Plants that fill steel drums with powder and granules keep asking us for help at the end of the line. Their people still roll 150 kg drums onto pallets by hand. I want a drum palletizing robot in our catalogue: a six-axis arm, gripper included. Plan on 400 a year.

It carries 180 kg including the gripper, flange pointing down, out to 2,921 mm from the swing axis, and it reaches 3,195 mm stretched level. The drums weigh up to 150 kg gross and are 590 mm across and 950 tall. 62 mm under the top there's a slightly sloping ledge, 8 mm wide, where the wall steps in to 574. They arrive 600 mm above the floor and go on pallets 190 high, centres 655 and 690 apart. We need a drum every 12 seconds, two shifts a day, and the arm must get at anything round it, with no dead sector. Count on 1.2 g sideways on the drum in an emergency stop. Losing air or power must never drop a drum.

Some customers will fit their own tools, so the flange has to be ISO 9409-1-125-6-M10. It runs from our existing drive cabinet, 400 V three-phase, and from 6 bar air. The halls are dusty and get hosed down, so gears, motors and electronics need IP65. The foot gets 1.6 by 1.8 m of concrete floor, and the whole machine stays under 2 tonnes so that a plant's forklift can set it down. We're machine builders: no dies or permanent moulds at this number, and the fitters have a crane and one press.

## Design

**What a hanging drum asks**

The tong may weigh 30 kg, as 150 kg of drum takes the rest. Gravity loads the shoulder and elbow. The wrist feels little of it while the drum hangs straight, but its centre hangs 1,142 mm under the pitch axis. In a 1.2 g stop, (150 × 1.142 + 30 × 0.5) × 9.81 × 1.2 gives 2.2 kN m on pitch or roll. That case sizes the wrist.

**Reach, and why the shoulder stands high**

The shoulder is 350 out from the swing axis, the link arm 1,350 long, and the wrist 1,220 along and 55 below the elbow. Straightened, 350 + 1,350 + √(1,220² + 55²) = 2,921 mm; the hand adds 275.

A drum lifted 350 clear of the infeed puts the wrist 2.56 m above the floor. Bolted to the floor, the arm would reach less than 2.1 m there. A welded pedestal 500 high brings this to about 2.5 m and gives the cables room underneath. Its foot is 1,400 by 1,610.

**Over ten kilonewton metres at the shoulder**

The payload alone asks 180 × 9.81 × 2.57 = 4.5 kN m. With the estimated weight of the arm it comes to about 10.5. A 27 N m motor through 241:1 at 85% gives 5.5 kN m continuously, so it would overheat holding the load. A counterweight 0.6 m behind the shoulder would need 8,500 / (9.81 × 0.6) = 1,440 kg, which breaks the 2-tonne limit.

A hydraulic balancer with nitrogen accumulators pulls on a lug 300 behind the shoulder instead. Its 63 bore and 35 rod leave 2,155 mm². The gas fills 2.7 l at 100 bar; 345 mm of stroke pushes in 0.74 l, so pressure rises to 2.7 × 100 / 1.96 = 138 bar. That is 29.7 kN on a 285 mm lever, or 8.5 kN m with the arm stretched out. The drive keeps about 2. Near upright the pull passes close to the axis and does little, as it should.

**Three wrist motors behind the elbow**

Motors at the wrist would put 33 kg at 2.57 m, another 0.8 kN m on the shoulder. Behind the elbow they counterweigh the forearm. The upper and lower ones turn two concentric tubes by toothed belts, and the middle one turns the inner shaft directly. In the fork and hand, bevel gears and belts lead on to pitch and flange. The price is a long drive train and motions that the controller must uncouple.

**What each axis has to spare**

- Swing: 4.6 kN m rated, 11.5 peak. With about 3,000 kg m² at full reach, an estimate, that gives 3.8 rad/s² and full speed in half a second.
- Shoulder: 5.5 rated, 13.8 peak, against about 2 at full reach. Where the balancer pulls too hard, an estimated 4.9.
- Elbow: 4.9 rated. The payload asks 180 × 9.81 × 1.22 = 2.2 and the wrist about 0.9.
- Roll and pitch: 1.1 and 1.0 rated, 2.8 and 2.5 peak. At full reach that swing ramp puts 1.1 g on the drum and asks 2.1 of roll, and full swing speed asks 1.8 of pitch. Both exceed the ratings but stay within the peaks, for a second or two. The brakes hold 20 × 119 = 2.38 kN m.
- Flange: 0.8 rated. A centred drum has only ½ × 150 × 0.295² = 6.5 kg m².

All six reducers are bought cycloidal units whose own bearings carry the links; at the hand, a ball bearing in the fork's other cheek helps. The fastest motor, the shoulder's, turns at 107 × 241 / 6 = 4,300 rpm of its 4,500.

**More than a full turn**

With no dead sector the swing needs a full turn and gets ±185°, and a fixed stop would block part of that. A dog under the column therefore pushes a slider 80 mm either way along a trough in the base before its buffer meets the end.

Cables led outside would wrap round the column. They rise through the hollow swing reducer in an acetal liner of 76 bore, and 185° over 1,050 mm twists them 176° a metre. The large motors get single cores, which bear twist better than one thick cable. The tong's lead wears soonest, so it plugs in at both ends. Air and signals cross the flange in a swivel.

**Holding a drum without air**

Gripping by friction at 0.15 needs 150 × 9.81 / (2 × 0.15) = 4.9 kN a side on a thin wall, and it ends with the air. The jaws hook under the ledge instead, each with a lip below, a keeper above and a curved shoe between them. A 50 mm cylinder closes each jaw with 1,178 N at 6 bar, and spring-applied locks hold its rod.

The ledge slopes and would push the jaws open if the locks slipped. Two hooks therefore tie the jaws' knees together; a spring pushes them down and air lifts them. Their 0.8 play, 0.4 a jaw, becomes 0.4 × 399 / 138 = 1.2 mm at a lip that hooks 8.

Open jaws reach 399 from the drum's centre, but the nearest neighbour's wall is at 655 − 295 = 360. The tong is therefore turned 45°, into the diagonal gap.

**Iron inboard, aluminium outboard**

Without dies, the hollow links are sand castings. Base, column and link arm are ductile iron, more than twice as stiff as aluminium. Forearm, fork and hand are A356, because their weight acts on the longest levers. Cores ask for draft, even walls (9 in the link arm, 11 in the forearm) and large radii where ribs meet rings. Most machined faces carry 4 mm of stock.

Pedestal, flat covers and jaw fingers are cut from plate. Shafts are turned or cut from ground shafting. Tong block, shoes and the balancer's end blocks are milled from 7075.

**Building and servicing it**

The column is lowered onto the base with its reducer. Then come the link arm, forearm, wrist, tail motors, balancer, tong and, last, the harness, through the open link arm. Most shaft and bearing groups are pressed together before the crane brings them in; the caps at the tubes' rear ends are pressed on in place, with their bearings.

The wrist slides into the forearm from the front, and its rear bearing has to pass the elbow coupling. In line, 55 − 27 − 37.5 = −9.5 mm, a clash. Brought in 15 low, it clears by 5.5. The rear belts are tensioned through two windows, those in the fork under their covers. Gears that run in oil have fill and drain plugs, and a pedestal hatch reaches the cable loop. Each axis has a gauge and notch for zeroing.

**Check against the brief**

- 180 kg with the flange down: met on torque. The strength of castings and bearings is to be tested, and the tong's 30 kg is an estimate with nothing to spare: its parts must be weighed before release, and lightened if they are over.
- 2,921 and 3,195 mm: missed by 5 and 4 mm. The lengths add up, but the shoulder stops 5° above level, which leaves 2,916 and 3,191. A 950 mm drum on a pallet can be set down at up to 2.84 m.
- Drum every 12 s: to be tested. A half turn takes 1.7 s at 105°/s, plus ramps.
- Two shifts: to be tested, by motor temperature. On the estimated weights the holding torques stay within the ratings. The life of reducers, belts and castings at this pace must still be worked out.
- No dead sector: met, 370°.
- 1.2 g stop: not shown, and to be tested. The brakes' 2.38 kN m is only 8% over the 2.2 asked, on an estimated tong, so they must be stronger; the belts and bevel gears behind them are unproven.
- No drop without air or power: shown only by the hooks' geometry, which keeps 8 − 1.2 = 6.8 mm of lip under the ledge. The strength of hooks and jaws at 1.2 g is to be worked out and tested.
- Drum and pallet sizes, tool flange: met. Shoes bored 594 take the 590 rim, 72 between lip and keeper its 62, and six M10 sit on 125.
- 400 V and 6 bar: met by motors and cylinders. Whether the existing cabinet gives three axes 19 A and three 8 A, with 2.5 times that at peak, must be checked on its drives.
- IP65: to be tested. Base and link arm only drain; they hold no gears, motors or electronics. Motors, tong valve, laser and the cylinders' sensors must be ordered to IP65.
- Floor: met, 1,400 by 1,610 of 1,600 by 1,800.
- Under 2 t: met by estimate, 1,703 kg. Fork pockets or lifting points for the forklift aren't in the model yet and must be added.
- No dies at 400 a year: met, with sand castings, plate and bar. One press: to be tested, as the tube caps go on in place; a screwed tool that pushes them on has to be designed.

Weak spots: drums full of liquid are too heavy. If the balancer loses its gas at full reach, the shoulder brake's 43 × 241 = 10.4 kN m falls short of the 10.5 load, so the arm mustn't work without pressure. The link arm's thin shell may show some porosity, to be checked on the first castings.

**What comes next**

The model below still lacks these changes. All four hold up its release, the third because the link arm's pattern is made from it.

1. Shoulder: a stronger motor brake, sized to stop and hold the loaded arm without gas, and a pressure switch on the balancer that stops the drives when gas runs low. The reducer must bear the harder stop.
2. Roll and pitch: motors with stronger brakes, their torque to be worked out for worn linings. With new linings it must stay within what the reducers' maker allows in an emergency stop, and the belts and bevel gears are tested at that higher torque.
3. Reach: a link arm 6 mm longer, as 350 + 1,356 × cos 5° + 1,221 = 2,922 mm; the hand again adds 275.
4. Transport: fork pockets in the pedestal, clear of the cable loop, or lifting points, to bear 1.7 t with the arm folded.

design.py (build123d, millimetres) builds the pieces and their assembly, and ends with product, the parts list, where each made piece names the folder of its shop programs. Its other words: bodies: what moves as one, the first standing still; joins: how the copies of a body hold; joints: a tree, each at 0 in the pose drawn; after: joints that move first; stops: copies that meet at the end of a range; loops: pins that close a linkage; couples: gears, screws, belts and cables; followers: pushed along until they touch; order: each copy with the way it comes from, and how far; show: about six seconds of the product at work; stands: false if it is held, hung or bolted down; mounted: what a wall, door or bench holds; along: threaded on before the wire is fixed; beside: lies by the product; pushed: stays until it is moved on; carries: the load of its use; yearly: how many are made in a year; spec: the ratings, loads, sizes and flows of such a product; drives: what moves each axis; tools: tool points with their payload; unit: two parts of one bought reducer or screw; harnesses: wires and cables with their ends, holds and runs, cut to length; tolerances: datums, sizes and fits that matter, by piece. Part 1 of 7:

FILE: design.py
"""Six-axis drum palletizing robot on its pedestal, with its drum tong. It carries 180 kg with the flange down, out to 2921 mm; stretched level it reaches 3195."""

import math
from bisect import bisect
from collections import defaultdict
from functools import cache
from itertools import accumulate
from typing import NamedTuple

from build123d import *


# Each link is built in its own frame: X forward along the link, Y to the robot's left, Z up.
FORE, AFT, LEFT, RIGHT, UP, DOWN = (1, 0, 0), (-1, 0, 0), (0, 1, 0), (0, -1, 0), (0, 0, 1), (0, 0, -1)
PITCH = {3: 0.5, 4: 0.7, 5: 0.8, 6: 1, 8: 1.25, 10: 1.5, 12: 1.75, 16: 2, 20: 2.5, 24: 3}  # ISO 261 coarse threads
CLEAR = {3: 3.4, 4: 4.5, 5: 5.5, 6: 6.6, 8: 9, 10: 11, 12: 13.5, 16: 17.5, 20: 22, 24: 25}  # ISO 273 clearance holes
KEY = {17: (5, 5, 3, 20), 20: (6, 6, 3.5, 20), 24: (8, 7, 4, 25), 32: (10, 8, 5, 40)}  # DIN 6885 by shaft: width, height, depth in the shaft, length
FLATS = {30: 27.6, 45: 42}  # the drive tubes are too thin for keyways and drive by two flats, so far apart
STOCK = 4  # left on castings wherever they are machined
PLAY = 0.04  # comes off made pilots and running shafts; motors and reducers come to size, so their bores take it
TIGHT = 0.02  # interference of a press fit
K5 = 0.012  # a shaft's oversize under a ball bearing
NEEDLE_SEAT = {"HK172415": 23.98, "BK1712": 22.97}  # a drawn cup is sized by its seat: 24 N6 in steel, 23 R6 in aluminium
WASHER_T = 1.6  # ISO 7089, M6 and M8
# Screws are class 10.9; every thread gets locking and sealing compound, and bare joint faces get flange sealant; neither is drawn


def facing(origin, way, across=None):
    """A plane through origin that looks along way."""
    return Plane(origin, x_dir=across or (LEFT if way[0] else FORE), z_dir=way)


def polar(radius, angle):
    return radius * math.cos(math.radians(angle)), radius * math.sin(math.radians(angle))


def circle_of(d, count, start=0.0):
    return [polar(d / 2, start + 360 * k / count) for k in range(count)]


def corners(w, h):
    return [(x * w / 2, y * h / 2) for x, y in ((1, 1), (-1, 1), (-1, -1), (1, -1))]


class Holes(NamedTuple):
    """Like holes in one face; the face looks out of the metal."""
    face: Plane
    spots: list
    d: float
    depth: float
    tap: float = 0
    tap_depth: float = 0
    pitch: float = 0
    reamed: bool = False


def tapped(face, spots, size, depth, pitch=0):
    """Tapped holes, drilled three pitches deeper than the thread."""
    pitch = pitch or PITCH[size]
    return Holes(face, spots, round(size - pitch + 0.01, 1), depth + 3 * pitch, size, depth, pitch)


class Seat(NamedTuple):
    """A machined round face or bore: its floor, diameter and depth, the opening already in that floor, and the lead-in chamfer of a fit."""
    floor: Plane
    d: float
    depth: float
    inner: float = 0
    lead: float = 0


CENTRE = [(0, 0)]
OIL_PLUG = (16, 10)  # DIN 906: the taper seals in the thread, and needs no spot face
OIL_PORTS = {"fill": 1, "drain": -1}  # on top and underneath


def oil_port(face, depth, spots=CENTRE, thread_l=18):
    return tapped(face, spots, OIL_PLUG[0], thread_l, 1.5)._replace(depth=depth)


# Axes
PEDESTAL_H = 500
A2_OUT, A2_UP = 350, 675
LINK_L = 1350
LINK_Y2, LINK_Y3 = -130, -230  # the link arm's two flange faces
LINK_A2, LINK_A3 = facing((0, LINK_Y2, 0), LEFT), facing((LINK_L, LINK_Y3, 0), LEFT)
FOREARM_L, A4_DROP = 1220, 55
HAND_L = 275
POSE = {"A1": -30, "A2": -90, "A3": 98, "A4": 0, "A5": 82, "A6": 0}
LIMITS = {"A1": (-185, 185), "A2": (-140, -5), "A3": (0, 155), "A4": (-350, 350), "A5": (-120, 120), "A6": (-350, 350)}
SPEEDS = {"A1": 105, "A2": 107, "A3": 114, "A4": 150, "A5": 173, "A6": 242}
CELL_TURN = -10  # pedestal and pallet against the plane of the arm


class Motor(NamedTuple):
    side: float
    length: float
    flange_t: float
    pilot: float
    circle: float
    screw: int
    shaft: int
    shaft_l: float
    kg: float
    torque: int  # N m without end
    amps: int
    hole: float
    name: str


# AC servo motors with IEC 60072 flanges
MAIN_MOTOR = Motor(192, 220, 16, 180, 215, 12, 32, 58, 25, 27, 19, 14.5, "AC servo motor 400 V 5.5 kW, 27 N m at rest, 80 peak, to 4500 rpm, with FKM shaft seal, 24 V spring brake 43 N m, resolver and thermistor")
WRIST_MOTOR = Motor(126, 195, 12, 110, 130, 8, 24, 50, 11, 11, 8, 10, "AC servo motor 400 V 3 kW, 11 N m at rest, 35 peak, to 4000 rpm, with 24 V spring brake 20 N m, resolver and thermistor")
MOTOR_SPIGOT = 4
MOTOR_SEAL = (47, 7)  # DIN 3760, outside and width, in a main motor's spigot: it keeps the gears' oil off the winding and the brake
SOCKET_BACK = {"power": 62, "resolver": 20}  # the two angled sockets, from the motor's rear end
SOCKET = {23: (22, 30), 40: (42, 44)}  # by thread: the axis over the case, the mouth from the middle
POWER_PLUG, POWER_PLUG_IN, POWER_PLUG_GLAND = (46, 90), 16, (36, 30)  # M40: diameter and length; its gland: across flats, length
CORE_D, BRAKE_PAIR_D, INSERT_HOLES = 7, 5, circle_of(17, 5)  # the gland's insert seals, grips and screens each jacket in a hole of its own


class Reducer(NamedTuple):
    """z runs from the input side, 0, to the output face, length."""
    flange_d: float
    pilot: float
    length: float
    flange_at: float
    flange_t: float
    case_spots: list
    case_screw: int
    carrier_d: float
    out_spots: list
    out_screw: int
    through: bool  # the output screws pass through the carrier, from the input side
    shaft_d: float
    bore: int
    hub: float
    way: float  # clear bore of a hollow carrier
    ratio: int
    rated: int
    kg: float


# Cycloidal reducers: A1 to A3 run in the oil of their housings; A4 to A6 are sealed at both ends and greased for life
REDUCER = {
    "A1": Reducer(480, 410, 170, 25, 30, circle_of(445, 24, 7.5), 12, 340, circle_of(290, 18), 16, False, 130, 104, 7, 100.2, 67, 4900, 110),
    "A2": Reducer(395, 330, 170, 70, 30, circle_of(364, 16, 11.25), 16, 270, circle_of(220, 18), 16, False, 60, 32, 33, 0, 241, 7000, 95),
    "A3": Reducer(325, 270, 135, 60, 25, circle_of(298, 16, 11.25), 12, 220, circle_of(176, 12), 16, False, 56, 32, 0, 0, 221, 4900, 52),
    "A4": Reducer(250, 190, 76, 42, 20, [polar(114, side + a) for side in (90, 270) for a in range(-50, 51, 20)], 8, 156, circle_of(120, 12, 15), 10, True, 62, 45, 0, 56, 119, 1200, 15),
    "A5": Reducer(190, 160, 74, 11, 16, circle_of(175, 12, 15), 8, 130, [polar(53, side + a) for side in (90, 270) for a in range(-55, 56, 22)], 10, True, 36, 0, 7, 0, 119, 1000, 9),
    "A6": Reducer(190, 160, 74, 42, 16, circle_of(175, 12, 15), 8, 130, circle_of(104, 12, 15), 10, False, 36, 20, 24, 0, 89, 800, 9),
}
RECESS = {"A1": 5, "A2": 5, "A3": 5, "A4": 4, "A5": 3, "A6": 3}  # how deep each carrier sits in its pilot
CASE_RING_CORD, CASE_RING_GROOVE, CASE_RING_BACK = 3, (2.3, 4.1), 13  # ISO 3601 O-ring on the pilots of A1 to A3, squeezed 23%
INPUT_SEAL = {36: (47, 7), 62: (75, 8)}  # DIN 3760 by shaft: outside, width
CARRIER_GRIP, CARRIER_SCREW_L = 68, 90  # 12 M10 with 22 of thread at 35 kN each hold 3.7 kN m on A4 and 3.3 on A5 by friction
A1_DRAIN = (90, 0)  # the plug in the A1 carrier, reached through the pedestal's hatch


class Stop(NamedTuple):
    """A block under a reducer's case screws, with a buffer at each end; a lug cast on the link arm runs between the buffers."""
    radius: float  # of the buffers' middles
    wide: float  # each buffer along the radius
    high: float  # and along the axis
    middle: float  # the lug's angle at half travel; the block lies opposite
    half: float  # half the angle that the block fills
    waist: float
    lug: float  # how far out the lug ends
    screws: int
    grip: float


STOP = {"A2": Stop(210, 40, 60, 78.75, 73.5, 204, 242, 7, 25), "A3": Stop(190, 60, 40, 270, 62.5, 170, 224, 6, 20)}
STOP_LUG = {axis: Plane(face.location * Rot(0, 0, abs(sum(LIMITS[axis])) / 2 - STOP[axis].middle)) for axis, face in zip(STOP, (LINK_A2, LINK_A3))}
LUG_ROOT = 46  # how far the lugs reach into the link arm
BUFFER, BUFFER_PLATE, BUFFER_LIFT = (60, 40, 80), 8, 2  # 27 MPa under a drive's peak torque; pressed to half its length it takes 1.9 kJ, and the brake and gears 2.3 more
A1_BUFFER = (*BUFFER[:2], 150)  # over 75 of stroke it takes 3.6 kJ and the brake 2.3; the loaded arm brings 5 at full reach and speed
A5_BUFFER = (40, 15)
OVERRUN = 1  # each axis meets its buffer so many degrees past its limit

# Trailing stop of A1: a dog under the column pushes a slider along a trough in the base until the slider's buffer meets the end
TROUGH, TROUGH_W, TROUGH_H, TROUGH_WALL, TROUGH_END = facing((280, 0, 134), UP), 90, 52, 20, 30
SLIDER_L, SLIDER_PLAY, SLIDER_TOOTH, SLIDER_H = 104, 0.4, (40, 50), 112
DOG_RADII, DOG_NOSE, DOG_T, DOG_SCREWS = (207, 248), (290, 50), 30, 10  # the nose: out to the centre of its round end, width; the screws hold 95 kN by friction, and the buffer pushes 65
DOG_LEAN = math.radians(LIMITS["A1"][1] + OVERRUN - 180)
SLIDER_TRAVEL = round(DOG_NOSE[0] * math.sin(DOG_LEAN) + (DOG_NOSE[1] + SLIDER_TOOTH[1]) / 2)
TROUGH_L = SLIDER_L + 2 * (A1_BUFFER[2] + SLIDER_TRAVEL)
TROUGH_OUTSIDE = (TROUGH_W + 2 * TROUGH_WALL, TROUGH_L + 2 * TROUGH_END, 20)  # its ends run into the base's wall
TROUGH_COVER, TROUGH_COVER_T = (140, 516, 20), 10
TROUGH_RIM = (TROUGH_COVER[0] + 10, TROUGH_COVER[1] + 10, 12)  # milled flat for the cover
TROUGH_SCREWS = [spot for apart in (60, 160, 260, 440) for spot in corners(TROUGH_W + TROUGH_WALL, apart)]

# Zeroing: a dial gauge on each axis' cartridge pushes its feeler into a conical notch in the other link, deepest at the angle ZERO
ZERO = {"A1": 0, "A2": -90, "A3": 90, "A4": 0, "A5": 0, "A6": 0}
FEELER, LONG_FEELERS = {"short": 14, "long": 43}, ("A1", "A3", "A6")
HOLDER_W, HOLDER_T, HOLDER_SCREWS, HOLDER_REACH = 20, 6, [(0, 0), (22, 0)], 82
HOLDER = {  # the pads of the holders that reach across a joint: on the column, the link arm's lug, the fork and the hand
    "A1": facing((*polar(494, 140), 334), (*polar(1, 140), 0), DOWN),
    "A3": Plane(STOP_LUG["A3"].location * facing((STOP["A3"].lug, 0, 10), FORE, UP).location),
    "A4": facing((-288, 0, -136), DOWN, AFT),
    "A6": facing((166, -120, 0), RIGHT, FORE),
}
A2_GAUGE_WAY = Vector(1, 0, 0).rotate(Axis.Y, ZERO["A2"] - sum(LIMITS["A2"]) / 2 - STOP["A2"].middle)
GAUGE = {  # where each cartridge stands: A2's in the column's barrel, A5's under the A6 belt cover
    **{axis: Plane(pad.location * Pos(HOLDER_REACH, 0, HOLDER_T)) for axis, pad in HOLDER.items()},
    "A2": facing(Vector(A2_OUT, -100, A2_UP) + A2_GAUGE_WAY * 260, tuple(A2_GAUGE_WAY)),
    "A5": facing((80, -85, 0), RIGHT),
}


def notch(axis, below, link=Pos()):
    """The notch so far below a cartridge; link: where its link stands at ZERO, seen from the cartridge's."""
    return Holes(Plane(link.inverse() * GAUGE[axis].offset(1 - below).location), CENTRE, 6, 2.5)


# Toothed belts, HTD 5M
BELT_PITCH, BELT_W, BELT_BACK, BELT_LAND = 5, 25, 1.2, 0.57
TAIL_PULLEY, WRIST_PULLEY = 48, 40  # teeth
BELT_SPARE = 10  # each belt is so much longer than the way round its pulleys; an idler takes that up
IDLER_D, IDLER_THROW, IDLER_FOOT, IDLER_H = 32, 3, 6, 40


def pitch_radius(teeth):
    return teeth * BELT_PITCH / (2 * math.pi)


def belt_dip(teeth, span, spare):
    """A strand that the idler bends in: its slope in radians, the length of each straight, and the idler's centre."""
    radii = pitch_radius(teeth) + IDLER_D / 2 + BELT_BACK

    def straight(slope):
        return (span / 2 - radii * math.sin(slope)) / math.cos(slope)

    slope = min((k / 10000 for k in range(8000)), key=lambda a: abs(2 * (straight(a) + radii * a) - span - spare))
    return slope, straight(slope), (-span / 2, radii * math.cos(slope) - straight(slope) * math.sin(slope))


def idler_seat(belt, teeth, span):
    return Plane(belt.location * Pos(*belt_dip(teeth, span, BELT_SPARE)[2]) * Pos(-IDLER_THROW, 0, -IDLER_FOOT))


# Base; half sections are corners (radius, height) or (radius, height, fillet)
BASE_SKIN = [(0, -STOCK), (522, -STOCK), (520, 32, 6), (459, 34, 6), (454, 275, -2), (446, 275, -2), (443, 130, -7), (210, 128), (188, 144), (0, 144)]
BASE_ROOM = [(0, -60), (449, -60), (448, 120, -7), (194, 118, -5), (192, 38), (174, 38), (172, 101, -3), (46, 101), (46, 180), (0, 180)]
BASE_RIB, BASE_RIB_T = [(180, 125), (180, 40), (370, 40, 150), (453, 2), (453, 125)], 12  # eight under the deck, from its ring rib down into the foot flange
BASE_RIB_ROOT, RIB_BLEND = 191, 20  # the ribs of base and column widen by this radius into the ring that they leave
BASE_FLANGE_T, BASE_BOLT_R, BASE_WALL_D = 30, 492, 900
BASE_BOLTS = [polar(BASE_BOLT_R, side * a) for side in (1, -1) for a in (30, 90, 120, 150)]
BASE_PINS = [polar(BASE_BOLT_R, side * 60) for side in (1, -1)]
BASE_EARTH = polar(BASE_BOLT_R, 135)  # for the M8 lug of the 16 mm2 bonding conductor
BASE_PAD, BASE_PAD_SIZE = facing((-468, 0, 125), AFT), (220, 190)  # takes the junction box
CABLE_WINDOW, CABLE_WINDOW_AT, BOX_SCREWS = (130, 60, 20), (0, 40), [*corners(180, 110), (0, -55)]  # the fifth screw takes the earth wire
A1_Z, DECK_Z = 135, 105  # the carrier's face, and the underside of the deck that bears it
TUBE_D, TUBE_BORE, TUBE_Z, TUBE_L, TUBE_RING_AT = 100, 88, 110, 276, 55  # cable tube through A1
LINER_SEAT = (90, 40)  # bored in the tube's top: diameter, depth
LINER_BORE, LINER_L, LINER_LIP, LINER_MOUTH = 76, 288, 6, [(4.5, 0), (2, 2.5), (0, 9)]  # the harness turns in this sleeve; both its mouths are flared
BASE_TOP_SEATS = [
    Seat(facing((0, 0, A1_Z + RECESS["A1"]), UP), 410, 6, 330),
    Seat(facing((0, 0, A1_Z), UP), REDUCER["A1"].carrier_d + PLAY, RECESS["A1"], TUBE_BORE, 1),
    Seat(facing((0, 0, TUBE_Z), UP), TUBE_D, A1_Z - TUBE_Z, TUBE_BORE, 1),
]
BASE_BOLT_SEATS = [Seat(facing((*spot, BASE_FLANGE_T), UP), 48, 8) for spot in [*BASE_BOLTS, BASE_EARTH]]
BASE_UNDER_SEATS = [Seat(facing((0, 0, 0), DOWN), 1070, 6, 860), Seat(facing((0, 0, DECK_Z), DOWN), 326, 6, TUBE_BORE)]
BASE_HOLES = {
    "drains": Holes(facing((0, 0, 130), UP), corners(460, 660), 9, 16),
    "bolts": Holes(facing((0, 0, BASE_FLANGE_T), UP), BASE_BOLTS, CLEAR[24], 42),
    "pins": Holes(facing((0, 0, 0), DOWN), BASE_PINS, 20, 19.7, reamed=True),
    "carrier": Holes(facing((0, 0, DECK_Z), DOWN), REDUCER["A1"].out_spots, CLEAR[16], 34),
    "oil drain": Holes(facing((0, 0, DECK_Z), DOWN), [A1_DRAIN], 22, 34),
    "trough drain": Holes(TROUGH.offset(STOCK), CENTRE, 22, 24),
    "trough": tapped(TROUGH.offset(TROUGH_H), TROUGH_SCREWS, 10, 23),
    "notch": notch("A1", 45),
    "earth": tapped(facing((0, 0, BASE_FLANGE_T), UP), [BASE_EARTH], 8, 18),
    "box": tapped(BASE_PAD, BOX_SCREWS, 8, 16),
    "clamp": tapped(facing((-395, 0, 114), DOWN), CENTRE, 8, 20),
}

# Rotating column
DISH_SKIN = [(0, 276), (244, 276), (245, 285), (490, 285), (488, 390, 38), (420, 390, 22), (396, 336, 20), (236, 336, 12), (222, 376, 14), (0, 376)]
DISH_ROOM = [(246, 240), (481, 240), (479, 381, -19), (426, 381, -7), (402, 325, -10), (246, 325, -7)]
GEAR_ROOM = [(0, 240), (201, 240), (201, 308), (209, 312), (209, 352, -5), (52, 352), (52, 420), (0, 420)]
SHOULDER = facing((A2_OUT, 0, A2_UP), LEFT)
BARREL_SKIN = [(0, -124), (259, -124, -2), (262, 205, 60), (0, 205)]
BARREL_ROOM = [(0, -170), (250, -170), (250, -39, -2), (161, -39), (161, 44, -2), (45, 44), (45, 79), (176, 79, -7), (178, 10, -5), (202, 8, -5), (206, -23, -5), (251, -23, -6), (252, 196, 51), (178, 196, -2), (178, 260), (0, 260)]
FEED_RIB, FEED_RIB_Y = [(30, 166), (30, 224, 20), (56, 250), (10, 256)], (-30, 68)  # half its outline; under the barrel's crown it leads a riser's iron to the A2 ring and motor plate
NECK_ROWS = [(330, 84, 440, -124, 226), (370, 94, 430, -116, 208), (420, 100, 428, -112, 196), (490, 102, 450, -112, 186), (620, 104, 510, -112, 176)]  # z, x0, x1, y0, y1
NECK_R, NECK_WALL = 70, 12
NECK_HUB, NECK_BLEND = [(0, 240), (255, 240), (255, 378, 20), (0, 378)], 12  # the A1 hub inside the neck, and the radius that leads the neck's walls into it
TRUNNION = (-530, -205, 610)  # the balancer swings about Y here
EAR_GAP, EAR_T = 135, 34  # from the balancer's middle to each ear; the ear's thickness
EAR_R = 62
OUTER_EAR = [(-70, 330), (-70, 386), (-260, 420, 160), (-488, 655), (-586, 584), (-490, 400, 200), (-310, 295), (-290, 330)]
INNER_EAR = [(-190, 330), (-130, 368), (-150, 392), (-350, 410, 60), (-478, 643), (-586, 584), (-470, 350), (-440, 330)]
DISH_RIB, DISH_RIB_T, DISH_RIBS_AT = [(240, 286), (484, 286), (484, 386), (400, 386), (240, 330)], 20, (170, 189, 212, 230, 275)  # under the dish, they lead the balancer's pull to the hub
DISH_RIB_ROOT = DISH_ROOM[0][0]
EAR_RIB = [(-345, 287), (40, 287), (40, 386), (-345, 386)]  # under the outer ear
GUSSET, GUSSETS_AT = [(212, 330), (212, 374), (225, 374), (340, 330)], DISH_RIBS_AT[2:4]
A1_SEAT_Z, MOTOR1_Z, DISH_Z = 280, 380, 336
A1_MODULE, A1_PINION_TEETH, A1_GEAR_TEETH, A1_GEAR_W = 2.5, 32, 96, 30
A1_MOTOR_TURN = 135
MOTOR1 = facing((*polar(A1_MODULE * (A1_PINION_TEETH + A1_GEAR_TEETH) / 2, A1_MOTOR_TURN), MOTOR1_Z), UP, (*polar(1, A1_MOTOR_TURN), 0))
A2_INPUT_Y = LINK_Y2 - RECESS["A2"] + REDUCER["A2"].length
A2_SEAT = facing((A2_OUT, A2_INPUT_Y - REDUCER["A2"].flange_at, A2_UP), RIGHT)
MOTOR2 = SHOULDER.offset(75)
CONVERTER_WALL = facing((-350, 140, 480), AFT)  # carries the converter box
COLUMN_CLAMPS = [facing((36, 0, 710), AFT, UP), facing((-235, -200, DISH_Z + 8), UP, (*polar(1, -70), 0)), facing((*polar(440, -93), 390), UP, (*polar(1, -45), 0))]
COLUMN_UNDER_SEATS = [Seat(facing((0, 0, A1_SEAT_Z), DOWN), 500, 6, 400), Seat(facing((0, 0, A1_SEAT_Z + 33), DOWN), REDUCER["A1"].pilot + PLAY, 33, REDUCER["A1"].pilot, 1), Seat(facing((0, 0, MOTOR1_Z - 16), DOWN), 120, 12, 104, 1)]
COLUMN_TOP_SEATS = [Seat(MOTOR1, 268, 8, 92), Seat(MOTOR1.offset(-5), MAIN_MOTOR.pilot + PLAY, 5, 92, 1)]
COLUMN_RIGHT_SEATS = [Seat(A2_SEAT, 404, 6, 322), Seat(A2_SEAT.offset(-72), REDUCER["A2"].pilot + PLAY, 72, 322, 1)]
COLUMN_LEFT_SEATS = [Seat(MOTOR2, 264, 6, 90), Seat(MOTOR2.offset(-5), MAIN_MOTOR.pilot + PLAY, 5, 90, 1)]
EAR_FACES = [facing((TRUNNION[0], TRUNNION[1] + side * (EAR_GAP + EAR_T + 8), TRUNNION[2]), (0, side, 0)) for side in (-1, 1)]
PIVOT_D, TRUNNION_SCREWS = 25, circle_of(50, 3)
EAR_BOSS, EAR_BOSS_SIZE = facing((-530, -397, 478), RIGHT), (48, 62)  # on the outer ear's rear edge, for a transport bracket
COLUMN_HOLES = {
    "drains": Holes(facing((0, 0, DISH_Z), UP), [polar(350, a) for a in (60, 125, -45, -160)], 9, 16),
    "A2 oil": oil_port(MOTOR2.offset(STOCK), 46, circle_of(292, 4, -15)),
    "A1 oil": oil_port(facing((0, 0, MOTOR1_Z - STOCK), UP), 32, [polar(170, -80), polar(170, -115)]),
    "A1 case": tapped(facing((0, 0, A1_SEAT_Z), DOWN), REDUCER["A1"].case_spots, 12, 24),
    "A1 motor": tapped(MOTOR1, circle_of(MAIN_MOTOR.circle, 4, 45), 12, 17),
    "A2 case": tapped(A2_SEAT, REDUCER["A2"].case_spots, 16, 29),
    "A2 motor": tapped(MOTOR2, circle_of(MAIN_MOTOR.circle, 4, 45), 12, 17),  # they end well short of the oil room
    "outer trunnion": Holes(EAR_FACES[0], CENTRE, PIVOT_D, 50, reamed=True),
    "inner trunnion": Holes(EAR_FACES[1], CENTRE, PIVOT_D, 50, reamed=True),
    "outer pin": tapped(EAR_FACES[0], TRUNNION_SCREWS, 6, 14),
    "inner pin": tapped(EAR_FACES[1], TRUNNION_SCREWS, 6, 14),
    "transport": tapped(EAR_BOSS, CENTRE, 16, 28),
    "box": tapped(CONVERTER_WALL, corners(120, 60), 6, 18),
    **{f"clamp {k}": tapped(face, CENTRE, 8, 14) for k, face in enumerate(COLUMN_CLAMPS)},
    "holder": tapped(HOLDER["A1"], HOLDER_SCREWS, 6, 17),
    "gauge": tapped(GAUGE["A2"], CENTRE, 8, 14),
}

# Link arm; rows are (x, y0, y1, half depth, fullness)
LINK_ROWS = [(0, -372, -138, 238, 5), (150, -420, -152, 216, 5), (300, -456, -202, 182, 5), (500, -480, -250, 158, 5), (700, -484, -266, 148, 5), (950, -462, -268, 146, 5), (1150, -424, -256, 160, 5), (LINK_L, -382, -238, 178, 5)]
LINK_TIPS = (-225, -142), (-335, -242)
LINK_WALL, LINK_FLANGE_T, LINK_PAD = 9, 30, 15  # the pad raises the shoulder's bolt face
LINK_HUBS = [[(0, STOCK), (pad, STOCK), (pad + 6, -2), (r, -2), (r, rim, 30), (back, deep), (0, deep)] for pad, r, rim, back, deep in ((165, 246, -32, 205, -85), (140, 186, -30, 150, -75))]
LINK_COVERS = (facing((0, -296, 0), RIGHT), 292), (facing((LINK_L, -350, 0), RIGHT), 246)  # seat and diameter of the two round covers
COVER_T, COVER_RIM = 3, 20
LUG_OUT, LUG_R, LUG_T = 300, 36, 48  # the balancer's lug behind the shoulder
LUG_EDGE, LUG_BLEND = 3, 8  # the radii of its edges and at its foot
LINK_PORT, PORT_D, PORT_BORE = facing((850, -262, 0), LEFT), 124, 86  # the harness leaves the link arm here
LINK_VENTS = [(x, z) for x in (440, 1040) for z in (-60, 60)]
HUB_BOSSES, HUB_BOSS_SIZE = [facing((-10, y, -256), DOWN) for y in (-305, -222)], (40, 25)  # on the front of the shoulder's hub, for the transport lock
LINK_INNER_SEATS = [
    Seat(LINK_A2, 346, 6, 262), Seat(LINK_A2.offset(-RECESS["A2"]), REDUCER["A2"].carrier_d + PLAY, RECESS["A2"], 150, 1),
    Seat(LINK_A3, 296, 6, 212), Seat(LINK_A3.offset(-RECESS["A3"]), REDUCER["A3"].carrier_d + PLAY, RECESS["A3"], 110, 1),
    Seat(LINK_PORT, PORT_D + 8, 6, PORT_BORE),
]
LINK_BOLT_FACES = [facing((x, y - LINK_FLANGE_T, 0), RIGHT) for x, y in ((0, LINK_Y2 - LINK_PAD), (LINK_L, LINK_Y3))]
LINK_OUTER_SEATS = [
    Seat(LINK_COVERS[0][0], LINK_COVERS[0][1] + 2, 6, 250), Seat(LINK_COVERS[1][0], LINK_COVERS[1][1] + 2, 6, 204),
    Seat(LINK_BOLT_FACES[0], 248, 6, 150), Seat(LINK_BOLT_FACES[1], 204, 6, 110),
]
LINK_HOLES = {
    "vents": Holes(facing((0, -476, 0), RIGHT), LINK_VENTS, 9, 55),  # they also clamp the casting
    "inner vents": Holes(facing((0, -236, 0), LEFT), LINK_VENTS, 9, 50),
    "A2": Holes(LINK_BOLT_FACES[0], REDUCER["A2"].out_spots, CLEAR[16], LINK_FLANGE_T + LINK_PAD),
    "A3": Holes(LINK_BOLT_FACES[1], REDUCER["A3"].out_spots, CLEAR[16], LINK_FLANGE_T),
    "A2 cover": tapped(LINK_COVERS[0][0], circle_of(LINK_COVERS[0][1] - COVER_RIM, 6, 30), 6, 11),
    "A3 cover": tapped(LINK_COVERS[1][0], circle_of(LINK_COVERS[1][1] - COVER_RIM, 6, 30), 6, 11),
    "port": tapped(LINK_PORT, circle_of(PORT_D - COVER_RIM, 4, 45), 6, 11),
    "lug": Holes(facing((0, TRUNNION[1] - 30, LUG_OUT), RIGHT), CENTRE, PIVOT_D, 62, reamed=True),
    **{f"lock {k}": tapped(face, CENTRE, 10, 15) for k, face in enumerate(HUB_BOSSES)},
    "holder": tapped(HOLDER["A3"], HOLDER_SCREWS, 6, 16),
    "notch": notch("A2", 18, Pos(A2_OUT, 0, A2_UP) * Rot(0, ZERO["A2"], 0)),
}

# Forearm; rows are (x, z0, z1, half width, fullness)
TAIL_X, NOSE_X = -170, 865
FOREARM_ROWS = [(TAIL_X - STOCK, -338, 228, 88, 5), (-100, -334, 222, 88, 5), (40, -292, 186, 89, 4.5), (200, -236, 126, 98, 3.2), (360, -200, 88, 116, 2.3), (560, -184, 74, 123, 2), (NOSE_X - 20, -175, 65, 120, 2)]
FOREARM_WALL = 11
A4_AXIS = facing((0, 0, -A4_DROP), FORE)
NOSE_RING = [(0, NOSE_X - 70), (116, NOSE_X - 70), (125, NOSE_X - 34, 30), (125, NOSE_X + STOCK), (0, NOSE_X + STOCK)]
A3_INPUT_Y = LINK_Y3 - RECESS["A3"] + REDUCER["A3"].length
A3_SEAT = facing((0, A3_INPUT_Y - REDUCER["A3"].flange_at, 0), RIGHT)
A3_BOSS_R, MOTOR3_PAD_R = 165, 132
MOTOR3 = facing((0, 96, 0), LEFT)
A3_SEAL = (40, 62, 7)  # DIN 3760; the input shaft's key passes through its lip
A3_OIL_ROOM = [(0, 50), (131, 50), (131, -46), (150, -46, 2), (150, -70, 4), (134, -70), (128, -66), (24, -66), (24, -100), (0, -100)]  # both ports open into its gutter, behind the reducer
TAIL = facing((TAIL_X, 0, -A4_DROP), AFT, UP)
TAIL_OPENING = (510, 104, 45)
TAIL_SCREWS = [(u, side * 76) for u in (-230, -102, 102, 230) for side in (1, -1)]
TAIL_DOWELS = [(166, 74), (-166, -74)]
DOWEL_POSITION, DOWEL_SLIP = 0.04, 0.03  # the zone that their holes lie in; the carrier slides on them, and its reamer is so much over
BULKHEAD_X = -140  # carries the rear bearing of the drive shafts and the two idlers
BULKHEAD_HOLE = [(0, 0), (33, 0), (33, -44), (43, -54), (43, -70), (0, -70)]  # cored, from the tail; its funnel leads that bearing in from the nose
MOTOR_PITCH, SPACER_L = 205, 45
WRIST_MOTOR_AT = {"A4": (MOTOR_PITCH, 20), "A5": (-MOTOR_PITCH, 20 + SPACER_L), "A6": (0, 150)}  # each motor's place above the A4 axis, and how far its face stands behind the tail
PULLEY_X = {axis: TAIL_X - WRIST_MOTOR_AT[axis][1] + WRIST_MOTOR.shaft_l for axis in ("A4", "A5")}  # the tail pulleys' front faces
TAIL_BELT = {axis: facing((x, 0, -A4_DROP), AFT, (0, 0, -WRIST_MOTOR_AT[axis][0])) for axis, x in PULLEY_X.items()}
TAIL_IDLER_SEAT = {axis: idler_seat(plane, TAIL_PULLEY, MOTOR_PITCH).offset(PULLEY_X[axis] - PULLEY_X["A4"]) for axis, plane in TAIL_BELT.items()}
GUARD_X, GUARD_Z, GUARD_Y, GUARD_SCREWS = -112, -298, 92, [(-16, 0), (16, 0)]  # pads for the cable guard
FOREARM_CLAMPS = [facing((x, 130, -A4_DROP), LEFT) for x in (400, 520, 640)]  # two clamps, and between them the coupler where the tong's lead plugs in
FOREARM_RIGHT_SEATS = [
    Seat(A3_SEAT, 344, 6, 262), Seat(A3_SEAT.offset(-48), REDUCER["A3"].pilot + PLAY, 48, 262, 1),
    Seat(A3_SEAT.offset(-74), A3_SEAL[1], 8, 48, 1),
]
FOREARM_LEFT_SEATS = [Seat(MOTOR3, 2 * MOTOR3_PAD_R + 6, 8, 70), Seat(MOTOR3.offset(-5), MAIN_MOTOR.pilot + PLAY, 5, 70, 1)]
FOREARM_NOSE_SEATS = [Seat(A4_AXIS.offset(NOSE_X), 260, 6, 182), Seat(A4_AXIS.offset(NOSE_X - 44), REDUCER["A4"].pilot + PLAY, 44, 182, 1)]
FOREARM_TAIL_SEATS = [Seat(TAIL.offset(TAIL_X - BULKHEAD_X - 22), 75, 22, 66, 1), *(Seat(seat, 36, 7) for seat in TAIL_IDLER_SEAT.values())]  # bored H7 through to the funnel; the bearing floats in it as the arm warms
FOREARM_HOLES = {
    "left guard": tapped(facing((GUARD_X, GUARD_Y, GUARD_Z), LEFT), GUARD_SCREWS, 8, 30),
    "right guard": tapped(facing((GUARD_X, -GUARD_Y, GUARD_Z), RIGHT), GUARD_SCREWS, 8, 30),
    **{f"clamp {k}": tapped(face, CENTRE, 8, 26) for k, face in enumerate(FOREARM_CLAMPS)},
    **{name: oil_port(facing((0, -104, side * (A3_BOSS_R + 3)), (0, 0, side)), 26, thread_l=23) for name, side in OIL_PORTS.items()},
    "A3 notch": notch("A3", 46, Pos(LINK_L, 0, 0) * Rot(0, ZERO["A3"], 0)),
    "A4 notch": notch("A4", 17, Pos(-FOREARM_L, 0, A4_DROP)),
    "fixture": tapped(facing((640, -123, -A4_DROP), RIGHT), CENTRE, 8, 18),  # clamps the casting and is plugged afterwards
    "studs": Holes(TAIL.offset(TAIL_X - BULKHEAD_X), [*corners(76, 84), *corners(124, 36)], 9, 26),  # through the bearing bridge; they bolt the casting down while its ends are bored
    "A3 case": tapped(A3_SEAT, REDUCER["A3"].case_spots, 12, 28),
    "A3 motor": tapped(MOTOR3, circle_of(MAIN_MOTOR.circle, 4, 45), 12, 22),
    "A4 case": tapped(A4_AXIS.offset(NOSE_X), REDUCER["A4"].case_spots, 8, 22),
    "tail": tapped(TAIL, TAIL_SCREWS, 8, 17),
    "dowels": Holes(TAIL, TAIL_DOWELS, 8, 11.7, reamed=True),
    **{f"{axis} idler": tapped(seat, CENTRE, 8, 21) for axis, seat in TAIL_IDLER_SEAT.items()},
}

# Motor carrier, dowelled on the tail
CARRIER_SIZE, CARRIER_T, CARRIER_BOSS = (562, 178, 34), 16, 126
BELT_TUNNEL, TUNNEL_WALL = (88, 48), 14  # width and height of the A5 belt's way between two bosses
CARRIER_FACES = {axis: facing((u, 0, back), UP) for axis, (u, back) in WRIST_MOTOR_AT.items()}
BELT_WINDOWS = {"A4": facing((MOTOR_PITCH / 2, 0, CARRIER_T), UP), "A5": facing((-MOTOR_PITCH / 2, 0, BELT_TUNNEL[1] + TUNNEL_WALL), UP)}  # through them each belt is led on, tensioned and measured
BELT_WINDOW, WINDOW_COVER, WINDOW_SCREWS = (46, 86, 8), (60, 114, 5), [(0, -51), (0, 51)]
CARRIER_SEATS = [s for face in CARRIER_FACES.values() for s in (Seat(face, 170, 6, 100), Seat(face.offset(-5), WRIST_MOTOR.pilot + PLAY, 5, 100, 1))]
CARRIER_HOLES = {
    "tail": Holes(facing((0, 0, CARRIER_T), UP), TAIL_SCREWS, CLEAR[8], 24),
    "dowels": Holes(facing((0, 0, 0), DOWN), [(u, -v) for u, v in TAIL_DOWELS], 8 + DOWEL_SLIP, 11, reamed=True),
    **{f"{axis} window": tapped(face, WINDOW_SCREWS, 5, 11) for axis, face in BELT_WINDOWS.items()},
    **{axis: tapped(face, circle_of(WRIST_MOTOR.circle, 4, 45), 8, 23 if axis == "A4" else 16) for axis, face in CARRIER_FACES.items()},
}

# Wrist fork, about the wrist's centre; rows are (x, y0, y1, half height, fullness)
FORK_X = NOSE_X - FOREARM_L - REDUCER["A4"].flange_at + REDUCER["A4"].length - RECESS["A4"]
FORK_ROWS = [(FORK_X - STOCK, -104, 104, 102, 2), (-295, -104, 108, 98, 2.2), (-245, -108, 122, 90, 2.8), (-175, -112, 126, 80, 3.5), (-105, -112, 126, 58, 4)]
FORK_GAP, FORK_THROAT = 72, 112  # half the room between the cheeks, and its depth behind the A5 axis
CHEEK_R, CHEEK_RIM = 114, 15
APEX = {"A5": 250, "A6": 175}  # the cross shafts behind the A5 axis
CHEEK_TAIL_R = 68
CHEEK_FACE = {"A5": facing((0, 160, 0), LEFT), "A6": facing((0, -126, 0), RIGHT)}
CHEEK_FLOOR = {"A5": 116, "A6": 88}
CHEEK_COVER_H = {"A5": 40, "A6": 36}
COVER_CLAMP = tapped(Plane.XY.offset(CHEEK_COVER_H["A5"] + 3), [(-APEX["A5"], 0)], 8, 16)  # holds the tong's lead on the A5 belt cover
CARTRIDGE_AT = {"long": 112, "short": 68}  # from a bevel pair's apex to the cartridge's flange
CARTRIDGE_END = {"long": 146, "short": 104}  # and to its far end, where the pulley begins
CARTRIDGE_D, CARTRIDGE_FLANGE_D, CARTRIDGE_FLANGE_T, CARTRIDGE_SCREWS = 70, 100, 20, circle_of(85, 4, 45)
FORK_REAR = facing((FORK_X, 0, 0), AFT)
BELL_CONE = Vector(125, 0, 66), Vector(176, 0, 116)  # of the hand; it meets a buffer in the fork's top or underside
BELL_TOUCH = facing(BELL_CONE[0] * 0.4 + BELL_CONE[1] * 0.6, tuple((BELL_CONE[1] - BELL_CONE[0]).rotate(Axis.Y, 90)))
A5_BUFFER_SEATS = [Plane(Rot(turn, 0, 0) * Rot(0, LIMITS["A5"][0] - OVERRUN, 0) * BELL_TOUCH.offset(-A5_BUFFER[1]).location) for turn in (0, 180)]
A5_SEAT = facing((0, CARTRIDGE_AT["long"], 0), LEFT)
CROSS_SEAT = {"A5": facing((-APEX["A5"], CARTRIDGE_AT["long"], 0), LEFT), "A6": facing((-APEX["A6"], -CARTRIDGE_AT["short"], 0), RIGHT)}
BELT_PLANE = {"A5": facing((0, CARTRIDGE_END["long"], 0), LEFT), "A6": facing((0, -CARTRIDGE_END["short"], 0), RIGHT)}
IDLER_SEAT = {axis: idler_seat(plane, WRIST_PULLEY, APEX[axis]) for axis, plane in BELT_PLANE.items()}
CHEEK_SCREWS = {
    axis: [polar(CHEEK_R - 8, a) for a in (-100, -35, 35, 100)] + [(x - span, y) for x, y in (polar(CHEEK_TAIL_R - 8, a) for a in (110, 180, 250))]
    for axis, span in APEX.items()
}
FORK_REAR_SEATS = [Seat(FORK_REAR, 220, 6, 148), Seat(FORK_REAR.offset(-4), REDUCER["A4"].carrier_d + PLAY, 4, 60, 1), Seat(FORK_REAR.offset(-41), 68, 37, 68), Seat(FORK_REAR.offset(-23), 72, 19, 68, 0.5)]
FORK_LEFT_SEATS = [
    Seat(A5_SEAT, 194, 6, 152), Seat(A5_SEAT.offset(-42), REDUCER["A5"].pilot + PLAY, 42, REDUCER["A5"].pilot, 1),
    Seat(CROSS_SEAT["A5"], 102, 6, 62), Seat(CROSS_SEAT["A5"].offset(-40), CARTRIDGE_D, 40, CARTRIDGE_D, 1), Seat(IDLER_SEAT["A5"], 34, 6),
]
FORK_RIGHT_SEATS = [
    Seat(facing((0, -75, 0), RIGHT), 125, 13, 117, 0.5),
    Seat(CROSS_SEAT["A6"], 102, 22, 62), Seat(CROSS_SEAT["A6"].offset(-24), CARTRIDGE_D, 24, CARTRIDGE_D, 1), Seat(IDLER_SEAT["A6"], 34, 6), Seat(GAUGE["A5"], 26, 5),
]
FORK_HOLES = {
    "A4": tapped(FORK_REAR.offset(-4), REDUCER["A4"].out_spots, 10, 25),
    "A5 case": tapped(A5_SEAT, REDUCER["A5"].case_spots, 8, 22),
    "A5 cartridge": tapped(CROSS_SEAT["A5"], CARTRIDGE_SCREWS, 6, 12),
    "A6 cartridge": tapped(CROSS_SEAT["A6"], CARTRIDGE_SCREWS, 6, 12),
    "A5 cover": tapped(CHEEK_FACE["A5"], CHEEK_SCREWS["A5"], 5, 12),
    "A6 cover": tapped(CHEEK_FACE["A6"], CHEEK_SCREWS["A6"], 5, 12),
    **{f"{axis} idler": tapped(seat, CENTRE, 8, 18) for axis, seat in IDLER_SEAT.items()},
    "needle": Holes(facing((-FORK_THROAT, 0, 0), FORE), CENTRE, NEEDLE_SEAT["BK1712"], 28, reamed=True),
    **{f"{axis} studs": Holes(facing((-FORK_THROAT - 11, side * CHEEK_FLOOR[axis], 0), (0, side, 0)), [(0, -40), (0, 40)], 9, 104) for axis, side in (("A5", 1), ("A6", -1))},  # right through the throat's wall; they locate and bolt the casting for both its sides
    **{name: oil_port(facing((-APEX["A5"], 0, side * 93), (0, 0, side)), 27, thread_l=24) for name, side in OIL_PORTS.items()},
    **{f"buffer {k}": tapped(face, CENTRE, 8, 16) for k, face in enumerate(A5_BUFFER_SEATS)},
    "holder": tapped(HOLDER["A4"], HOLDER_SCREWS, 6, 16),
    "gauge": tapped(GAUGE["A5"], CENTRE, 8, 16),
}

# Hand housing and tool flange
HAND_Y = CARTRIDGE_AT["short"]
A6_OUT_X, BELL_X = 246, 240
A6_SEAT = facing((A6_OUT_X - REDUCER["A6"].length + REDUCER["A6"].flange_at, 0, 0), FORE)
HAND_BARREL = [(0, -HAND_Y - STOCK), (92, -HAND_Y - STOCK), (106, -50, 25), (106, 50, 25), (92, HAND_Y + STOCK), (0, HAND_Y + STOCK)]
HAND_BELL = [(0, 40), (BELL_CONE[0].Z, 40), *((corner.Z, corner.X, radius) for corner, radius in zip(BELL_CONE, (25, 45))), (120, BELL_X + STOCK), (0, BELL_X + STOCK)]
HAND_BARREL_ROOM = [(0, -110), (31, -110), (31, -48), (92, -48, 20), (92, 30, 20), (44, 30), (40, 38), (25, 38), (25, 110), (0, 110)]
HAND_BELL_ROOM = [(0, 30), (37, 30), (37, 82), (31, 82), (31, 116), (53, 116), (54, 140, 10), (76, 166, 4), (76, 218), (99, 218), (100, 290), (0, 290)]
BRACKET_PAD = facing((208, 120, 0), LEFT, AFT)  # for the bracket of the tong's lead
HAND_FRONT_SEATS = [
    Seat(A6_SEAT, 194, 6, 152), Seat(A6_SEAT.offset(-44), REDUCER["A6"].pilot + PLAY, 44, 152, 1),
    Seat(facing((CARTRIDGE_AT["long"], 0, 0), FORE), 102, 6, 62), Seat(facing((80, 0, 0), FORE), CARTRIDGE_D, 32, CARTRIDGE_D, 1),
]
HAND_LEFT_SEATS = [Seat(facing((0, HAND_Y, 0), LEFT), 200, 6, 122), Seat(facing((0, HAND_Y - RECESS["A5"], 0), LEFT), REDUCER["A5"].carrier_d + PLAY, RECESS["A5"], 50, 0.5)]
HAND_RIGHT_SEATS = [Seat(facing((0, -HAND_Y, 0), RIGHT), 200, 6, 62), Seat(facing((0, -46, 0), RIGHT), CARTRIDGE_D, 22, CARTRIDGE_D, 1)]
HAND_HOLES = {
    "A5": tapped(HAND_LEFT_SEATS[1].floor, REDUCER["A5"].out_spots, 10, 25),
    "trunnion": tapped(HAND_RIGHT_SEATS[0].floor, CARTRIDGE_SCREWS, 6, 12),
    "cartridge": tapped(HAND_FRONT_SEATS[2].floor, CARTRIDGE_SCREWS, 6, 12),
    "A6 case": tapped(A6_SEAT, REDUCER["A6"].case_spots, 8, 22),
    **{name: oil_port(facing((0, 0, side * HAND_BARREL[2][0]), (0, 0, side)), 22) for name, side in OIL_PORTS.items()},
    "holder": tapped(HOLDER["A6"], HOLDER_SCREWS, 6, 16),
    "bracket": tapped(BRACKET_PAD, HOLDER_SCREWS, 6, 16),
    "notch": notch("A5", 17),
}

# Wrist drive train
BEARING = {"6004": (20, 42, 12), "6306": (30, 72, 19), "6009": (45, 75, 16), "6820": (100, 125, 13), "6703": (17, 23, 4), "6706": (30, 37, 4), "6903": (17, 30, 7), "6906": (30, 47, 9), "5005": (25, 47, 30)}  # ISO 15: bore, outside, width
NEEDLE = {"HK172415": (17, 24, 15), "BK1712": (17, 23, 12)}  # both run in the fork's oil
OIL_SEAL = {"cartridge": (25, 37, 7), "A5 tube": (30, 52, 7), "A6 shaft": (17, 23, 3)}  # they keep the bevel gears' oil in the fork and the hand, and off the belts
BEVEL_MODULE, BEVEL_TEETH, BEVEL_FACE, BEVEL_SPIRAL = 2.5, 25, 12, 35

BEVEL_BOSS = {17: 30, 20: 26, 30: 36}  # by bore: the end of the hub, which bears on its bearing
BEVEL_BACK = 52  # from the apex to the back of the hub
BEVEL_KEY_AT, CROSS_SHAFT_AT, CARTRIDGE_START, CARTRIDGE_NOSE_D = 39, 26, 52, 56
CARTRIDGE_SEAL_AT, CARTRIDGE_RING_BACK = 65, 8  # the shaft seal behind the first bearing, and the O-ring before the flange
BELT_TOOTH, PULLEY_GROOVE = [(1.4, 0), (0.7, 1.9)], [(1.7, 0), (1, 2.2)]  # half outlines: along, deep
PULLEY_L, PULLEY_NOSE, PULLEY_FLANGE_T = 32, 2, 1.5
THRUST, END_PLAY = (17, 30, 4), 0.05  # an axial needle bearing in the oil takes the A6 bevel gear's thrust; the ball bearing in the A5 tube's cap holds the shaft the other way
TUBE_CAP = {"A4": ("6906", 56, 47), "A5": ("6903", 38, 27)}  # in the dry belt room each tube ends in a cap with a sealed ball bearing: bearing, outside, shoulder; A4's has none, so its bearing floats
CAP_FLOOR, CAP_RELIEF, CAP_SPIGOT, BEARING_SPACER = 3, 0.5, 14, (17.5, 21, 2)
A4_INPUT_X = NOSE_X - REDUCER["A4"].flange_at
SLEEVE_D, SLEEVE_L = 54, 100  # the A3 coupling
JAW_HUB_D, JAW_HUB_L, JAW_GAP, SPIDER_T = 40, 25, 16, 12  # the A6 coupling: its hubs plug together, and its spider takes up their offset and the forearm's growth
A6_REAR_X = PULLEY_X["A5"] - PULLEY_L - CAP_FLOOR - BEARING[TUBE_CAP["A5"][0]][2] - BEARING_SPACER[2] - JAW_HUB_L


class Shaft(NamedTuple):
    """A long drive shaft, along the forearm's X; the tubes come honed to H8."""
    d: int
    bore: float
    rear: float
    front: float
    flats: tuple = ()  # their length at each end
    seats: tuple = ()  # diameter and depth, ground for the cap at the rear and the needle bearing at the front
    keys: tuple = ()


DRIVE_SHAFT = {
    "A4": Shaft(45, 37, PULLEY_X["A4"] - PULLEY_L, A4_INPUT_X + 45, (PULLEY_L + 0.5, 46), ((37.5, 16),)),
    "A5": Shaft(30, 23, PULLEY_X["A5"] - PULLEY_L, FOREARM_L - APEX["A6"] - BEVEL_BACK - THRUST[2] - END_PLAY, (PULLEY_L + 0.5, APEX["A5"] - APEX["A6"] - THRUST[2] + 0.5), ((23.5, 16), (NEEDLE_SEAT["HK172415"], 17))),
    "A6": Shaft(17, 0, A6_REAR_X, FOREARM_L - FORK_THROAT - 3, keys=(A6_REAR_X + JAW_HUB_L / 2, FOREARM_L - APEX["A6"] - BEVEL_KEY_AT)),
}
FLOATING = {"6009": 8.7}  # ball diameter of the A4 tube's rear bearing, whose outer ring is a sliding fit
LIGHT_FIT = dict.fromkeys(("6004", "6903", "6906"), 0.01)  # the outer rings' interference in steel seats; these bearings are pressed on both rings, and have C3 clearance for it
STEADY_X, STEADY = 390, {"A5": "6706", "A6": "6703"}  # ball bearings at mid-span raise the inner shafts' first whirling speed to 5400 rpm, 1.5 times their fastest
COLLAR = (30, 45, 16)  # DIN 705
HUB_SCREW, HUB_SCREW_AT = (6, 8), {"pinion": 44, "bevel": 43, "pulley": 17, "coupling": -18, "jaw hub": -12, "collar": 8}  # ISO 4026, a quarter turn from the key
A3_SHAFT_Y, A3_SHAFT_L, A3_SHAFT_KEYS, A3_SHAFT_LAND = 36, 186, (24, 160), (50, 134)
PINION_L, PINION_HUB_D, PINION_AT = 56, 56, 13  # A1 pinion; its hub ends PINION_AT under the motor's face

# Tool flange, ISO 9409-1-125-6-M10
FLANGE_D, FLANGE_T, FLANGE_PILOT, FLANGE_PILOT_H = 160, HAND_L - A6_OUT_X + RECESS["A6"], 80, 8
FLANGE_SCREWS, FLANGE_DOWEL = circle_of(125, 6), [polar(62.5, 30)]
FLANGE_HOLES = {
    "tool": tapped(Plane.XY, FLANGE_SCREWS, 10, 19),
    "dowel": Holes(Plane.XY, FLANGE_DOWEL, 10, 14, reamed=True),
    "jacking": tapped(Plane.XY.offset(-FLANGE_PILOT_H), circle_of(56, 4, 45), 6, FLANGE_T - FLANGE_PILOT_H),  # push the flange off its pilot
    "carrier": Holes(Plane.XY, REDUCER["A6"].out_spots, CLEAR[10], FLANGE_T + 1),
    "notch": notch("A6", 46, facing((HAND_L, 0, 0), FORE).location),
}
FLANGE_SEATS = [Seat(facing((*spot, -14), UP), 18, 14) for spot in REDUCER["A6"].out_spots]

# Balancer, along z from its trunnions
BALANCER_HALF = 120
CROSSHEAD_H, CROSSHEAD_Z, CROSSHEAD_FLOOR = 96, (-48, 30), 14  # the barrel reaches back between the trunnions
CROSSHEAD_HALF = [(BALANCER_HALF, -CROSSHEAD_H / 2), (BALANCER_HALF, CROSSHEAD_H / 2, 18)]
BARREL_D, BARREL_BORE, BARREL_L, BARREL_IN = 75, 63, 458, 8  # with the forward A2 buffer pressed to half its length the piston is still 10 short of the head
BARREL_Z = CROSSHEAD_Z[0] + CROSSHEAD_FLOOR
HEAD_Z, HEAD_T = BARREL_Z + BARREL_L - BARREL_IN, 48
HEAD_HALF = [(BALANCER_HALF, -43), (BALANCER_HALF, 30), (78, 30, 12), (78, 104)]
PISTON_D, PISTON_L, PISTON_SOCKET = 62.4, 42, 10  # the rod enters the socket with an O-ring
PISTON_GROOVE, GUIDE_GROOVE, GUIDES_AT = (52, 4.2), (60, 5.6), (8, 34)  # diameter and width; the seal's groove to ISO 7425-1
SEAL_LEAD = (1.5, 4.5)  # the cone over which a seal is pushed into the barrel and onto the rod
ROD_D, ROD_L, ROD_THREAD, ROD_THREAD_L = 35, 480, 24, 32
CORD_GROOVE, CORD_AT = (1.6, 2.65), 3.8  # ISO 3601 groove for a 2 mm cord, squeezed 20%, and its middle from the end
CLEVIS_W, CLEVIS_H, CLEVIS_SHANK, CLEVIS_GAP, CLEVIS_THROAT, CLEVIS_L = 118, 64, 40, 58, 68, 102  # throat and shank clear the lug and the hub through the A2 buffer's stroke
PIVOT_BUSH = (PIVOT_D, 28, 25)
ROD_BUSH, ROD_SEAL = (ROD_D, 39, 20), (ROD_D, 45, 7)  # the wiper has the seal's sizes
TIE_RODS, TIE_ROD_L = corners(92, 48), 472
ACCUMULATORS, ACCUMULATOR_D, ACCUMULATOR_L = [(-50, 82), (50, 82)], 90, 330
HOOD_T, HOOD_AXIS, HOOD_SKIRT, HOOD_Z, HOOD_EYE = 2, 32, -60, (-68, 464), 30
HOOD_SCREWS = [(-34, 0), (-24, HEAD_Z + 22), (12, HEAD_Z + 22)]  # height, place along the balancer
CROSSHEAD_SIDES = [facing((side * BALANCER_HALF, 0, 0), (side, 0, 0), LEFT) for side in (1, -1)]
CROSSHEAD_SEATS = [Seat(Plane.XY.offset(BARREL_Z), BARREL_D, CROSSHEAD_Z[1] - BARREL_Z, 0, 1), *(Seat(side.offset(-27), PIVOT_BUSH[1], 27, 0, 0.5) for side in CROSSHEAD_SIDES)]
CROSSHEAD_HOLES = [
    tapped(Plane.XY.offset(CROSSHEAD_Z[1]), TIE_RODS, 12, 28), tapped(facing((0, 0, CROSSHEAD_Z[0]), DOWN), CENTRE, 10, CROSSHEAD_FLOOR + 3, 1),
    *(tapped(side, HOOD_SCREWS[:1], 6, 13) for side in CROSSHEAD_SIDES),
]
HEAD_BACK = facing((0, 0, 0), DOWN, AFT)
ROD_BUSH_Z = BARREL_IN + ROD_SEAL[2]
HEAD_SEATS = [  # the oil presses the seal on its floor and the bush on its shoulder
    Seat(HEAD_BACK.offset(-BARREL_IN), BARREL_D, BARREL_IN, 0, 1), Seat(HEAD_BACK.offset(-ROD_BUSH_Z), ROD_SEAL[1], ROD_SEAL[2], 0, 0.5),
    Seat(HEAD_BACK.offset(-ROD_BUSH_Z - ROD_BUSH[2]), ROD_BUSH[1], ROD_BUSH[2], 0, 0.5), Seat(HEAD_BACK.offset(-HEAD_T - 1), ROD_D + 1, HEAD_T + 1 - ROD_BUSH_Z - ROD_BUSH[2]),
]
WIPER_SEAT = Seat(Plane.XY.offset(HEAD_T - ROD_SEAL[2]), *ROD_SEAL[1:], 0, 0.5)
HEAD_PLUGS = [facing((78, 82, 22), FORE), facing((-78, 82, 22), AFT), facing((0, 104, 22), LEFT)]
HEAD_FITTINGS = {"Pressure gauge": (0, 68), "Filling valve": ACCUMULATORS[0], "Bursting disc": ACCUMULATORS[1]}
HEAD_HOLES = [
    Holes(HEAD_BACK, TIE_RODS, CLEAR[12], HEAD_T + 1), tapped(HEAD_BACK, ACCUMULATORS, 20, 18, 1.5), Holes(HEAD_BACK.offset(-BARREL_IN), [(0, 30)], 11, 16),
    *(tapped(face, CENTRE, 10, 11, 1)._replace(depth=depth) for face, depth in zip(HEAD_PLUGS, (79, 79, 77))), tapped(Plane.XY.offset(HEAD_T), list(HEAD_FITTINGS.values()), 10, 11, 1)._replace(depth=26),
    *(tapped(Plane(Pos(0, 0, z - HEAD_Z) * side.location), [(y, 0)], 6, 13) for side in CROSSHEAD_SIDES for y, z in HOOD_SCREWS[1:]),
]
TRUNNION_PIN_L, TRUNNION_FLANGE = 83.8, (66, 8)

# Pedestal
PEDESTAL_TOP, PEDESTAL_Y = (1120, 1330, 30), 65  # its middle lies PEDESTAL_Y behind A1
PEDESTAL_FOOT, PEDESTAL_WALL, PEDESTAL_INSET, PEDESTAL_HOLE = (1400, 1610, 20), 10, 15, 760
PEDESTAL_SUNK = 2  # the robot's seat is milled flat after welding
WALL_H = PEDESTAL_H + PEDESTAL_SUNK - PEDESTAL_TOP[2] - PEDESTAL_FOOT[2]
WALL_L = {"side": PEDESTAL_TOP[1] - 2 * PEDESTAL_INSET, "end": PEDESTAL_TOP[0] - 2 * (PEDESTAL_INSET + PEDESTAL_WALL)}
ANCHORS = [(side * 640, y) for side in (1, -1) for y in (-735, -245, 245, 735)]
